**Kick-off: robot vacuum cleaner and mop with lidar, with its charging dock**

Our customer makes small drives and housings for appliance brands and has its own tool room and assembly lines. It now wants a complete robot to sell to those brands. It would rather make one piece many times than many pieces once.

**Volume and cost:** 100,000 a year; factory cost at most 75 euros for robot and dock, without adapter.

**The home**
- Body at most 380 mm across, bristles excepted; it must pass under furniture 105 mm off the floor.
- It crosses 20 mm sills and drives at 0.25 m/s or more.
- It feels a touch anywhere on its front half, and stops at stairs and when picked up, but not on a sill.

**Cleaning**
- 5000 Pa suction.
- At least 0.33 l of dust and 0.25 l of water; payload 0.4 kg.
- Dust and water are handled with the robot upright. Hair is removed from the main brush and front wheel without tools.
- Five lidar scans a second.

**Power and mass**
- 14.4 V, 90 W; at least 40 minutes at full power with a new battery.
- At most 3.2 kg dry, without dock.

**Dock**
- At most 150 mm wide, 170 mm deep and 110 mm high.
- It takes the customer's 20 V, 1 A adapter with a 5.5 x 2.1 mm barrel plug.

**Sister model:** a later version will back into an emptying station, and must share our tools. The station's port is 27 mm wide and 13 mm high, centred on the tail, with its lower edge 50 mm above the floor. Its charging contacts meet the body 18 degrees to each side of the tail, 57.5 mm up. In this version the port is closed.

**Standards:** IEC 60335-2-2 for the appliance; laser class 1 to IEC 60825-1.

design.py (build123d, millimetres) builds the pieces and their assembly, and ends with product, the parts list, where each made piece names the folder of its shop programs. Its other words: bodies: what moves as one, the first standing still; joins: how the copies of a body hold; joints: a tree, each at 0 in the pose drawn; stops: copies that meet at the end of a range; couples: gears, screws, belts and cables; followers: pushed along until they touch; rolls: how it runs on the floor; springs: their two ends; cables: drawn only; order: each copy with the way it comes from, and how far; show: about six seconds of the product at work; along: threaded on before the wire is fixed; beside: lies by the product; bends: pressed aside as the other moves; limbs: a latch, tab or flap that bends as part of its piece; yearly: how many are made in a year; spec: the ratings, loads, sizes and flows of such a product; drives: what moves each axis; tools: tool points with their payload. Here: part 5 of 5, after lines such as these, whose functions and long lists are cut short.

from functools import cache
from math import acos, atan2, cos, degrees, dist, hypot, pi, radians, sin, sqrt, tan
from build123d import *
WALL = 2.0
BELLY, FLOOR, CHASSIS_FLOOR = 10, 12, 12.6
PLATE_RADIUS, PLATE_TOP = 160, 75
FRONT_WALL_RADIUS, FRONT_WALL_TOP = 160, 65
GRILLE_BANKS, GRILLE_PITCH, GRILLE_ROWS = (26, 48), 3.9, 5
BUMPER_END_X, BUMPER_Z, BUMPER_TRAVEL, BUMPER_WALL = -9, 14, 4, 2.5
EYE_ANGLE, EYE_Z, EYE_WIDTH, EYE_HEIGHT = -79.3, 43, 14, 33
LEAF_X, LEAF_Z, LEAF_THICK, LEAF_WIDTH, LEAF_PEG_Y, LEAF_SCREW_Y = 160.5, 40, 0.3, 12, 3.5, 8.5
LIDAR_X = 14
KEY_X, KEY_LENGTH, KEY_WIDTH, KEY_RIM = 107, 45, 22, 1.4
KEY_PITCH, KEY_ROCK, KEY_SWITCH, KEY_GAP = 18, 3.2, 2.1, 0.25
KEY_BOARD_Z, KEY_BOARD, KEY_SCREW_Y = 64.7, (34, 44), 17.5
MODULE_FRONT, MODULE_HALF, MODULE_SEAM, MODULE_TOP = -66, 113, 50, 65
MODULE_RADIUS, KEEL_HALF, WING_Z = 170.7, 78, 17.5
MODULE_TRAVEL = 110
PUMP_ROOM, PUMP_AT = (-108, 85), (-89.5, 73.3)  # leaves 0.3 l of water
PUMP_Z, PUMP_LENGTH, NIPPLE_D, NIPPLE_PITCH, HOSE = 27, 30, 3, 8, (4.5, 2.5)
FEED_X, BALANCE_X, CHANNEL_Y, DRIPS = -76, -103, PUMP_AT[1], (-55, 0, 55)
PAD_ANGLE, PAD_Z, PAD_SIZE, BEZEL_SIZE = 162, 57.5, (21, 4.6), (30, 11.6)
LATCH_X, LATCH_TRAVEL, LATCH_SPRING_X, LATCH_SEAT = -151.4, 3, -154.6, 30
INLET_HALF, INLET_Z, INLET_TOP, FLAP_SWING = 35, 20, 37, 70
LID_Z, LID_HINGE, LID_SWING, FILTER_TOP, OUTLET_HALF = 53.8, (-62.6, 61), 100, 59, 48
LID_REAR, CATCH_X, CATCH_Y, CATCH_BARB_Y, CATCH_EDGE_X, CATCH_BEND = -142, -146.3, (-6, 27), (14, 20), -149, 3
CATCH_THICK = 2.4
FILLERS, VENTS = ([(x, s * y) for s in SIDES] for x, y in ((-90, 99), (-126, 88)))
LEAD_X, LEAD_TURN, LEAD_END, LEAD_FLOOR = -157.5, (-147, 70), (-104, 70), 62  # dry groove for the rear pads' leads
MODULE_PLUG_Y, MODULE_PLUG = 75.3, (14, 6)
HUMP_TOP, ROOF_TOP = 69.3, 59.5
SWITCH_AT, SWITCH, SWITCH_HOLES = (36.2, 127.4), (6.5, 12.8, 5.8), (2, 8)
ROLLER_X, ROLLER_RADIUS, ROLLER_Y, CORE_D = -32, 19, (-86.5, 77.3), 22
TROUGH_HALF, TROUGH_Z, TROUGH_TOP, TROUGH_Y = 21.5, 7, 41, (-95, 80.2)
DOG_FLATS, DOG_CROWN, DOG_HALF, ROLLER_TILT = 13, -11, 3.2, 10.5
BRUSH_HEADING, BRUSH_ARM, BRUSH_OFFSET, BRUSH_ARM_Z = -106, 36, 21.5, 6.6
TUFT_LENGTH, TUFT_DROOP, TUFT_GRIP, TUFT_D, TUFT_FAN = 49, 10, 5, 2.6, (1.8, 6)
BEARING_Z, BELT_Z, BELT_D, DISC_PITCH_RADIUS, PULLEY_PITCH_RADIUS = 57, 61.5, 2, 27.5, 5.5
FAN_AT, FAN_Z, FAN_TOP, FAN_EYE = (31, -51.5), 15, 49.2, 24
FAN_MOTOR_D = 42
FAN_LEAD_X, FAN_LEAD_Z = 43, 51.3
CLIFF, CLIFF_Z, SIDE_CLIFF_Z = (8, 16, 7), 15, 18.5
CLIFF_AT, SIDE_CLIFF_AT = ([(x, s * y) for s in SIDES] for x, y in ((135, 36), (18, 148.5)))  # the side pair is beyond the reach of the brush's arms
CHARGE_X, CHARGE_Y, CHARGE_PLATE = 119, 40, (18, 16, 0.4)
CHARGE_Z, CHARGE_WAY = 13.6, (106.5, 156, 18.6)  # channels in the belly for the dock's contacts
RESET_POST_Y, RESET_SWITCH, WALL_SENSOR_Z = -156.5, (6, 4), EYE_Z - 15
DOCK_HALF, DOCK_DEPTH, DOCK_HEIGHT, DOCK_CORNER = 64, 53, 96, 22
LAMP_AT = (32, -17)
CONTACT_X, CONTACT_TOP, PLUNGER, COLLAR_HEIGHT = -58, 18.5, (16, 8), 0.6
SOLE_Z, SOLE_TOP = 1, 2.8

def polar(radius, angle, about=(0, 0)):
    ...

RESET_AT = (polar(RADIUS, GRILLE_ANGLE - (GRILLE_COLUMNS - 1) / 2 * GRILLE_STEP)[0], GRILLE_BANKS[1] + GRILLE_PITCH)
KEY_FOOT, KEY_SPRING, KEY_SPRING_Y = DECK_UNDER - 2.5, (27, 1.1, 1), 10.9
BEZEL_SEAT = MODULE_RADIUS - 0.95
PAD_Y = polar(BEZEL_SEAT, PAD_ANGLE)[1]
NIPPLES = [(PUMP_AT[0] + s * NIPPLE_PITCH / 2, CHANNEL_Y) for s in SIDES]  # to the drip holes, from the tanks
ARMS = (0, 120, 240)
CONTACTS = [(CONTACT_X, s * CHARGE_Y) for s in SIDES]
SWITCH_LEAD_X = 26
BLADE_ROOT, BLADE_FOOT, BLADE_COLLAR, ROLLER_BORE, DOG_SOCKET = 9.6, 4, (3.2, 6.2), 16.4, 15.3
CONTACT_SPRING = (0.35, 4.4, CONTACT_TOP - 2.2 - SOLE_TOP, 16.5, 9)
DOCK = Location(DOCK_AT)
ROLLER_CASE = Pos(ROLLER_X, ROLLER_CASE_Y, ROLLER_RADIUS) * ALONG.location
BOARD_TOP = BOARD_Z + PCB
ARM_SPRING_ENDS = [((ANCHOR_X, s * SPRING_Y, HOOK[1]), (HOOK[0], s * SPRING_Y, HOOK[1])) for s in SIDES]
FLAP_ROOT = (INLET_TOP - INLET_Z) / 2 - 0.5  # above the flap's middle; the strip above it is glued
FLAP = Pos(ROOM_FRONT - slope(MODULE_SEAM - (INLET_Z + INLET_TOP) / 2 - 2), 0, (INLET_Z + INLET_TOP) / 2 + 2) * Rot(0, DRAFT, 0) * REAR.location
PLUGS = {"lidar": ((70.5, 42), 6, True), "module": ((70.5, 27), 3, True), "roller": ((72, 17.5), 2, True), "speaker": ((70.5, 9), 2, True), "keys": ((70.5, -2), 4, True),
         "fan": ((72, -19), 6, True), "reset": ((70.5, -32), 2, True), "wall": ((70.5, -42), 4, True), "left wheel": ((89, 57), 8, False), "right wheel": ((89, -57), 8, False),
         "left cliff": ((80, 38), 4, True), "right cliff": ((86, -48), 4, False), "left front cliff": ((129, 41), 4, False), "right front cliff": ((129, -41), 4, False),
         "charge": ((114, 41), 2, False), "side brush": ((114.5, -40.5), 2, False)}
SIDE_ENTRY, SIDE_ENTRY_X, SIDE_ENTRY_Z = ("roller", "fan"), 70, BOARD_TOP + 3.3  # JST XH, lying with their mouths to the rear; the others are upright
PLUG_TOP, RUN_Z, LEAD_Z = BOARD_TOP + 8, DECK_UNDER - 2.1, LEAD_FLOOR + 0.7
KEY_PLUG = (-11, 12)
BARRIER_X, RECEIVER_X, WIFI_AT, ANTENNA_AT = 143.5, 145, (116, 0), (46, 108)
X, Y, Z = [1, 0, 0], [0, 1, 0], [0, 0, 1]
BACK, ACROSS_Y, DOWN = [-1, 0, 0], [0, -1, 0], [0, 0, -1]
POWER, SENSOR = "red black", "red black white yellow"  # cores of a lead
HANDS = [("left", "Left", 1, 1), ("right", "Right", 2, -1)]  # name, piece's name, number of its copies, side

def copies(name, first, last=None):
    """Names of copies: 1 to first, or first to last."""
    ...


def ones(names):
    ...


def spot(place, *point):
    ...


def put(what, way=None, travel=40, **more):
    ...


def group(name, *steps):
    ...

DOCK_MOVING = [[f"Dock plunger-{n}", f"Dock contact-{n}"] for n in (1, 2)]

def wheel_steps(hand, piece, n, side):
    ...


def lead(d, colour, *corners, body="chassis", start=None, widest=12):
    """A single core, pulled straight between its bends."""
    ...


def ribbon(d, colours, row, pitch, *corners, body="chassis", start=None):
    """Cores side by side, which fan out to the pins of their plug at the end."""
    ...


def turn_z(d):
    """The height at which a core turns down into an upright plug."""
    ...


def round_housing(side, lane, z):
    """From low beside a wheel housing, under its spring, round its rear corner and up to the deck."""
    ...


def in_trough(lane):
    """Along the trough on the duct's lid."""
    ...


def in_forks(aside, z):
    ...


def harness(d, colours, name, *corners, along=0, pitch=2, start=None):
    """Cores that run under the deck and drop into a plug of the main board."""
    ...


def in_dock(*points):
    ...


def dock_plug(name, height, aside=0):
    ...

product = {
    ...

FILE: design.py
    "limbs": [
        {"name": "key", "of": "Key-1", "box": [[KEY_X - KEY_LENGTH / 2, -KEY_WIDTH / 2 + 0.7, KEY_FOOT - 1], [KEY_X + KEY_LENGTH / 2, KEY_WIDTH / 2 - 0.7, PLATE_TOP + 1]],
         "at": [KEY_X, 0, KEY_FOOT + KEY_SPRING[2] / 2], "axis": Y, "range": [-KEY_ROCK, KEY_ROCK]},  # its leaves bend along their length, by 1 %
        {"name": "lid catch", "of": "Filter lid-1", "box": [[CATCH_EDGE_X - 1, CATCH_Y[0] + 0.5, LID_Z - 1], [CATCH_X + CATCH_THICK + 0.5, CATCH_Y[1] + 1, MODULE_TOP + 1]],
         "at": [CATCH_X + CATCH_THICK / 2, CATCH_Y[0] + 0.5, FILTER_TOP], "axis": DOWN, "range": [0, CATCH_BEND]},
        {"name": "flap", "of": "Inlet flap-1", "box": [[-INLET_HALF - 4, -INLET_TOP, -1], [INLET_HALF + 4, FLAP_ROOT, 2]], "at": spot(FLAP, 0, FLAP_ROOT, 0.25), "axis": Y, "range": [0, FLAP_SWING]},
    ],
    "bends": [[leaf, "Bumper-1"] for leaf in copies("Bumper leaf", 2)],
    "springs": [
        *[spring for hand, _, n, side in HANDS for spring in (
            {"copy": f"Arm spring-{n}", "from": ["chassis", ARM_SPRING_ENDS[n - 1][0]], "to": [f"{hand} arm", ARM_SPRING_ENDS[n - 1][1]]},
            {"copy": f"Bumper leaf-{n}", "from": ["chassis", [LEAF_X, side * LEAF_SCREW_Y, LEAF_Z]], "to": ["bumper", [LEAF_X + 2.7, side * 42.5, LEAF_Z]]},
            {"copy": f"Contact spring-{n}", "from": ["chassis", spot(DOCK, *CONTACTS[n - 1], SOLE_TOP)], "to": [f"{hand} dock contact", spot(DOCK, *CONTACTS[n - 1], SOLE_TOP + CONTACT_SPRING[2])]})],
        {"copy": "Latch spring-1", "from": ["module", [LATCH_SPRING_X, 0, WING_Z]], "to": ["latch", [LATCH_SPRING_X, 0, LATCH_SEAT]]},
    ],
    # Supply. A 20 V 1 A adapter feeds the dock's jack; the dock board fuses it and passes it to the sprung contacts. The charge plates and
    # the rear pads each reach the charger through a diode. The charger chip works by itself: 0.15 A into a flat pack, then 1 A up to 16.8 V.
    # Rails: 14.4 V 6.3 A (9.9 A peak) from the pack, through its protection board, its blade connector, fuse F1 and the power switch Q1;
    # 5 V 1.5 A from the step-down converter (lidar, sound); 3.3 V 0.6 A from the regulator (controller, Wi-Fi, encoders, sensors, keys).
    # The converter is fed from the dock, or from the pack through a latch that the power key closes and the controller holds; off, the pack gives 30 uA.
    # Drivers: an H-bridge for each wheel motor (1.5 A peak; its encoder and drop switch share the 8-way plug); a low-side MOSFET with a
    # free-wheel diode for the roller (2.5 A), side brush (0.3 A) and lidar motor (0.1 A); a high-side switch for the ranging head, and one
    # behind a 0.3 A fuse for the pump (0.1 A), so that the module's contacts are dead while it is out; the blower (4 A) has its own driver
    # and takes PWM and tacho lines. Cliff, wall and dock sensors, the bumper's light barriers and the keys go to the controller's inputs.
    # Stop: a key press, or a wheel that hangs more than 23 mm down, makes the controller open Q1, which cuts wheels, brushes, blower and pump;
    # the lidar motor, on the 5 V rail, stops by its own MOSFET. The reset switch pulls down the controller's reset pin.
    # The ranging head draws its power through the two coils; the pump and the rear pads go through the module's contact blocks.
    # The socket's two return pins are bridged and share one core, so its lead ends in the board's only 3-way plug, unlike the 3.3 V sensors' leads.
    # The leads of keys, lidar and dock lamp hang in loops, so that they are plugged in with the shell or the tower held 100 mm off.
    "cables": [
        *harness(0.8, "white black", "reset", (RESET_AT[0], RESET_POST_Y - 1.5, RESET_AT[1] + 3), (RESET_AT[0], RESET_POST_Y - 1.5, 62), (-48, -147, 64), (-48, -132, RUN_Z),
                 *in_trough(-4.5), (40, -80, RUN_Z), (60, -56, RUN_Z), (61, -32, RUN_Z)),
        *[core for hand, _, _, s in HANDS for core in (
            *harness(1.2, POWER, f"{hand} wheel", (48.9, s * 89, 53), (44, s * 89, 66), (62, s * 80, turn_z(1.2)), along=-6, start=f"{hand} arm"),
            *harness(0.8, "black red white yellow", f"{hand} wheel", (44, s * 89.6, 53), (41, s * 89.5, 64), (62, s * 80, 66), (78, s * 68, RUN_Z), start=f"{hand} arm"),
            *harness(0.8, "blue black", f"{hand} wheel", (SWITCH_AT[0] - SWITCH[0] / 2, s * SWITCH_AT[1], 62.4), (SWITCH_LEAD_X, s * SWITCH_AT[1], 62.4), (SWITCH_LEAD_X, s * 98, 62.4),
                     (56, s * 97, 63), (70, s * 84, 65.5), (88, s * 70, RUN_Z), along=6),
            *harness(0.8, SENSOR, f"{hand} front cliff", (CLIFF_AT[0][0], s * CLIFF_AT[0][1], CLIFF_Z + CLIFF[2]), (CLIFF_AT[0][0], s * CLIFF_AT[0][1], 32), (129, s * 51, 46), (129, s * 51, RUN_Z)))],
        *harness(0.8, SENSOR, "left cliff", (*SIDE_CLIFF_AT[0], SIDE_CLIFF_Z + CLIFF[2]), (*SIDE_CLIFF_AT[0], 42), *round_housing(1, 0, 42), (-52, 92, RUN_Z), (-30, 74, 65), *in_forks(0, 64.2),
                 (68, 66, RUN_Z), (78, 51, RUN_Z), (93, 47, RUN_Z), (93, 38, RUN_Z)),
        *harness(0.8, SENSOR, "right cliff", (*SIDE_CLIFF_AT[1], SIDE_CLIFF_Z + CLIFF[2]), (*SIDE_CLIFF_AT[1], 42), *round_housing(-1, 0, 42), *in_trough(-0.5), (40, -76, RUN_Z), (62, -66, RUN_Z), (77, -50, RUN_Z), (77, -35, RUN_Z), (86, -35, RUN_Z)),
        *harness(0.8, SENSOR, "wall", (*polar(FRONT_WALL_RADIUS - 7, EYE_ANGLE), 52), (26, -146, 50), *round_housing(-1, 1.5, 50), *in_trough(3.7), (38, -72, RUN_Z), (58, -52, RUN_Z), (62, -42, RUN_Z)),
        *harness(1.4, "black red", "roller", (12.4, 39.9, 42.6), (14, 31, 42), (40, 20, 36), (55, 17.5, 44), (55, 17.5, SIDE_ENTRY_Z - 4), pitch=2.5, start="brush frame"),
        *harness(1.2, POWER, "side brush", (128.6, -67.6, 64.4), (127, -65, turn_z(1.2)), pitch=2.5),
        *[lead(1.1, colour, (x, FAN_AT[1] + sqrt(FAN_MOTOR_D**2 / 4 - (x - FAN_AT[0])**2), 24), (x, -24.6, 24), (x, -24.6, FAN_LEAD_Z), (x, -12 - 1.2 * k, FAN_LEAD_Z), (55, -12 - 1.2 * k, FAN_LEAD_Z + 3), (56, y, SIDE_ENTRY_Z), (SIDE_ENTRY_X, y, SIDE_ENTRY_Z), widest=3.4)
          for n, colour in enumerate("red red black black blue yellow".split()) for k in [n - 2.5] for x, y in [(FAN_LEAD_X + 1.2 * k, PLUGS["fan"][0][1] - 2.5 * k)]],
        *harness(0.8, "red black white black", "lidar", (LIDAR_X + 5, 0, BEARING_Z), (LIDAR_X + 5, 0, 46), (32, 6, 26), (52, 26, 26), (60.5, 39, 40), (60.5, 40, RUN_Z), along=-2),
        *harness(1.2, POWER, "lidar", (37.7, 50.8, 39.5), (37.7, 50.8, 26), (36, 34, 25), (52, 42, 25), (60.5, 46, 36), (60.5, 46, turn_z(1.2)), along=4),
        *[lead(1.2, colour, (110.2, s * CHARGE_Y, CHARGE_Z + 5.4), *way, (x, 51, 44), (x, 51, turn_z(1.2)), (x, y, turn_z(1.2)), (x, y, PLUG_TOP))
          for s, colour, way in ((1, "red", [(110.2, CHARGE_Y, 29)]), (-1, "black", [(110.2, -CHARGE_Y, 28), (109, -24, 35), (109, 24, 37), (115, 40, 37)]))
          for x, y in [polar(-s, 0, PLUGS["charge"][0])]],
        *harness(0.8, "yellow black", "speaker", (-75, 131, 24), (-74, 130, 34), (-58, 118, 48), (-53, 103, 60), (-35, 84, 63), *in_forks(3, 61.3), (61, 58, 66), (60, 36, 66), (62, 14, RUN_Z)),
        *harness(1, "red black blue", "module", (MODULE_FRONT + 6, MODULE_PLUG_Y, 47), (-53, 75, 50), (-44, 72, 60), *in_forks(-1.6, 61.5), (63, 56, 63), (64, 44, 63), (63, 32, turn_z(1))),
        *harness(0.8, "red white yellow black", "keys", (KEY_X + KEY_PLUG[0] - 4, KEY_PLUG[1], KEY_BOARD_Z - 1.5), (86, 12, 63.2), (79, 4, RUN_Z), (59, 4, RUN_Z), (58, 9, 26), (57, -3, 26), (60, -2, RUN_Z)),
        lead(1.1, "black", (ANTENNA_AT[0] + 14, ANTENNA_AT[1], ROOF_TOP + 0.9), (68, 105, 62), (67, 84, 62), (102, 70, 66), (104, 34, 66), (117, 24, 62), (122, 14, 62.6), (WIFI_AT[0] + 6, 7, BOARD_TOP + 3.5)),
        # in the module: the rear pads' cores, side by side in their groove, and the pump's lead
        *[lead(1, colour, (*polar(BEZEL_SEAT + 1, s * PAD_ANGLE), PAD_Z), (LEAD_X, s * PAD_Y, PAD_Z), (LEAD_X + s * 0.55, s * PAD_Y, LEAD_Z), *way,
               (LEAD_TURN[0] + s * 0.3, LEAD_TURN[1] - s * 0.55, LEAD_Z), (LEAD_END[0], LEAD_END[1] - s * 0.55, LEAD_Z), (LEAD_END[0], LEAD_END[1] - s * 0.55, 50),
               (-100, 83, 46 + s), (-76, 83, 46 + s), (MODULE_FRONT - 4, 79, 47 + s), body="module", widest=3.2)
          for s, colour, way in ((1, "red", []), (-1, "black", [(LEAD_X - 0.55, PAD_Y, LEAD_Z)]))],
        *ribbon(1, POWER, Y, 2, (*PUMP_AT, PUMP_Z + PUMP_LENGTH), (*PUMP_AT, 61.5), (-77, 73, 61.5), (-77, 73, 47), (MODULE_FRONT - 4, 73, 47), body="module"),
        # in the dock
        *ribbon(0.9, "white black", Y, 2, *in_dock((*LAMP_AT, DOCK_HEIGHT - WALL - 1), (*LAMP_AT, 86), (38, -27, 78), (38, -27, 34), (38, -20, 34), (38, -20, 70),
                                                  (29, -12, dock_plug("lamp", 0)[2]), (31, -9, dock_plug("lamp", 0)[2]), dock_plug("lamp", 0))),

        *[lead(0.9, colour, *in_dock((CONTACT_X + 4.6, s * CHARGE_Y, 17), (CONTACT_X + 4.6, s * CHARGE_Y, 3.3), (CONTACT_X + 4.6, s * 32, 3.3), (-42, s * 31.5, 4), (-8, s * 31.5, 6),
                                     (12, s * 19, 7.5), (28, s * 3, 17.8), dock_plug("contacts", 8, s)), start=f"{hand} dock contact") for (hand, _, _, s), colour in zip(HANDS, ("red", "black"))],
    ],
    "order": [
        put("Chassis-1"),
        put(copies("Cliff sensor", 4) + ones("Reset switch, Speaker, Module socket"), Z, 70), put("Wall sensor-1", Z, 70), put(copies("Charge plate", 2), DOWN, 60),
        group("caster wheel", put("Caster roller-1"), put("Caster pin-1", Y)),
        group("caster", put("Caster fork-1"), put("Caster stem-1", DOWN), put("@caster wheel", DOWN)),
        put("@caster", DOWN, 50), put("Caster clip-1", path=[[-8, 0, 0], [0, 0, 40]]),
        group("side axle", put("Axle-4"), put("Brush gear-2", Z)),
        group("side lid", put("Side case lid-1"), put("Tail bush-4", DOWN), put(ones("Side motor, Side rotor"), Z), put(copies("Side motor screw", 2), DOWN), put("Motor pinion-3", DOWN)),
        group("side drive", put("Side case-1"), put(["Front bush-4", *copies("Gear pin", 7, 8)], Z), put("@side axle", Z, 50), put("Step gear-2", Z), put("First gear-3", Z),
              put("@side lid", Z), put(copies("Side case screw", 2), Z)),
        put("@side drive", Z, 80), put(copies("Side case screw", 3, 4), Z),
        group("roller axle", put("Axle-3"), put("Brush gear-1", Y)),
        group("roller lid", put("Roller case lid-1"), put("Tail bush-3", ACROSS_Y)),
        group("roller drive", put("Roller case-1"), put(["Front bush-3", *copies("Gear pin", 5, 6)], Y), put(ones("Roller motor, Roller rotor"), ACROSS_Y), put(copies("Roller motor screw", 2), Y),
              put("Roller pinion-1", Y), put("Idler-1", Y), put("Step gear-1", Y), put("@roller axle", Y), put("@roller lid", Y), put("Roller case screw-1", Y),
              put("Roller dog-1", ACROSS_Y), put("Dog screw-1", ACROSS_Y)),
        group("brush module", put("Brush frame-1"), put("@roller drive", Y, 70), put(copies("Roller case screw", 2, 3), Y)),
        put("@brush module", Z, 80),
        group("throat", put("Throat-1"), put("Throat gasket-1", BACK)), put("@throat", Z, 60),
        *[step for hand in HANDS for step in wheel_steps(*hand)],
        put("Antenna-1", Z), put("Blower mount-1", Z, 60), put(ones("Blower, Impeller"), Z, 60), put("Blower seal-1", Z),
        group("duct", put("Duct-1"), put("Muffler-1", Z), put("Duct lid-1", Z), put("Duct gasket-1", BACK)), put("@duct", Z), put(copies("Duct screw", 2), Z),
        group("electronics", put("Main board-1"), put(copies("Light barrier", 2) + ["Dock receiver-1"], Z), put("Battery socket-1", DOWN)), put("@electronics", Z), put(copies("Board screw", 4), Z),
        put(copies("Bumper leaf", 2), X), put(copies("Leaf screw", 2), X),
        group("filter", put("Filter lid-1"), put(ones("HEPA filter, Filter edge"), DOWN), put("Prefilter-1", DOWN)),
        group("mop", put("Mop plate-1"), put(copies("Mop magnet", 2), Z), put("Mop cloth-1", DOWN)),
        group("module", put("Tank-1"), put("Channel cover-1", DOWN), put(copies("Hose", 2), Z, 50), put(ones("Pump, Module plug, Latch spring"), Z, 50),
              put("Inlet flap-1", path=[[-5, 0, 0], [0, 0, 40]]), put("Latch-1", Z, 50), put("Tank top-1", Z),
              put("Port cover-1", BACK), *[put(f"{part}-{n}", [*polar(1, side * PAD_ANGLE), 0]) for _, _, n, side in HANDS for part in ("Pad bezel", "Rear pad")],
              put(ones("Lid gasket, Lead cover") + copies("Fill plug", 2) + copies("Vent membrane", 2), Z),
              put("@filter", turn={"at": [LID_HINGE[0], 0, LID_HINGE[1]], "axis": Y, "angle": LID_SWING / 2}, path=[[0, 0, 60]]),
              put("Hinge pin-1", Y), put("Hinge pin-2", ACROSS_Y), put(copies("Tank magnet", 2), DOWN), put("@mop", DOWN)),
        put("@module", BACK, 130),
        group("ranging head", put("Lidar disc-1"), put(ones("Turning coil, Angle sensor"), DOWN), put("Lidar optics-1", Z), put(copies("Optics screw", 2), DOWN),
              put("Lidar cover-1", Z), put(copies("Lidar cover screw", 3), Z)),
        group("lidar", put("Lidar base-1"), put("Fixed coil-1", Z), put(ones("Bearing inner ring, Bearing outer ring"), Z), put(ones("Lidar motor, Lidar rotor"), DOWN), put(copies("Lidar motor screw", 2), Z),
              put("Lidar pulley-1", Z), put("@ranging head", Z), put("Lidar belt-1", in_place="wound")),  # stretched over both grooves
        group("keys", put("Key rim-1"), put("Key-1", DOWN)),
        group("shell", put("Upper shell-1"), put("@keys", DOWN), put("Key board-1", DOWN), put(copies("Key screw", 2), DOWN), put("Turret guard-1", Z), put(copies("Turret screw", 4), DOWN),
              put("Turret cap-1", Z), put("@lidar", DOWN, 80), put(copies("Lidar screw", 4), DOWN)),
        put("@shell", Z, 80), put(copies("Shell screw", 8), DOWN, 70),
        group("bumper", put("Bumper-1"), put(ones("Bumper window, Bumper band"), X)), put("@bumper", X, 190), put(copies("Bumper strip", 2), DOWN), put(copies("Strip screw", 6), DOWN),
        group("pack", put("Battery-1"), put("Battery pad-3", Y), put("Battery pad-4", ACROSS_Y)), group("bay cover", put("Battery cover-1"), put(copies("Battery pad", 2), Z)),
        put("@pack", DOWN, 50), put("@bay cover", DOWN), put(copies("Battery screw", 2), DOWN),
        group("side brush", put("Side brush-1"), *[put(tuft, [*polar(1, BRUSH_HEADING + a), -tan(radians(TUFT_DROOP))]) for tuft, a in zip(copies("Bristle tuft", 3), ARMS)]),  # moulded in
        put("@side brush", DOWN), put("Side brush screw-1", DOWN),
        group("roller end", put("Roller cap-1"), put("Cap bush-1", Y)),
        group("roller", put("Roller core-1"), put("Roller blade-1", in_place="poured"),  # moulded on
              put("Roller plug-1", ACROSS_Y), put("Bristle row-1", X), put("Bristle row-2", BACK), put("@roller end", ACROSS_Y)),
        put("@roller", turn={"at": spot(ROLLER_CASE, 0, 0, DOG_CROWN), "axis": X, "angle": ROLLER_TILT}, path=[[0, *polar(-DOG_SOCKET, ROLLER_TILT)], [0, 0, -60]]),
        group("guard", put("Brush guard-1"), put("Guard lip-1", DOWN)), put("@guard", DOWN),
        put("Top plate-1", Z),
        *[group(f"contact {n}", put(plunger), put(contact, Z)) for n, (plunger, contact) in enumerate(DOCK_MOVING, 1)],
        group("sole", put("Dock sole-1"), put(["Dock board-1", *copies("Contact spring", 2)], Z, 100), put(copies("Foot", 4), DOWN)),
        group("dock", put("Dock body-1"), put("Lamp-1", DOWN, 100), put("Dock window-1", BACK), put("@contact 1", DOWN), put("@contact 2", DOWN), put("@sole", DOWN, 100),
              put(copies("Tower screw", 2) + copies("Ramp screw", 2), DOWN, 100)),
        put("@dock", Z, 110),
    ],
    "show": [
        {"move": {"lidar": 360, "fan": 1440}, "seconds": 0.8},
        {"move": {"roll": -220, "lidar": 1080, "fan": 4320, "side brush": 720, "main brush": 1440}, "seconds": 1.8, "steady": True},
        {"move": {"roll": 60, "lidar": 1980, "fan": 7920, "side brush": 1800, "main brush": 3240}, "seconds": 2.2, "steady": True},
        {"move": {"bumper": -BUMPER_TRAVEL / 2, "brush frame": 4}, "seconds": 0.3},
        {"move": {"roll": 0, "bumper": 0, "brush frame": 0, "lidar": 2160}, "seconds": 0.6},
        {"move": {"latch": -LATCH_TRAVEL}, "seconds": 0.2},
        {"move": {"module": -MODULE_TRAVEL}, "seconds": 0.9},
    ],
    "spec": {"grams": 3200, "volts": 14.4, "watts": 90, "size": [None, None, DOCK_HEIGHT], "flows": [
        {"of": "air", "bar": 0.05, "in": [ROLLER_X - 14, 0, TROUGH_Z], "out": [-105, 0, 30], "open": {"flap": FLAP_SWING}},  # floor to bin
        {"of": "air", "bar": 0.05, "in": [MODULE_FRONT - 8, 0, FILTER_TOP + 2], "out": [-75, -148, GRILLE_BANKS[1]]},  # filter through the blower to the grille
        *[{"of": "water", "bar": 0.01, "in": [*filler, MODULE_SEAM], "out": [*NIPPLES[1], FLOOR + 10]} for filler in FILLERS],  # each tank to the pump
        {"of": "water", "bar": 0.01, "in": [*NIPPLES[0], FLOOR + 10], "out": [FEED_X, DRIPS[0], BELLY - 1]},  # pump to the farthest drip hole
    ]},
}
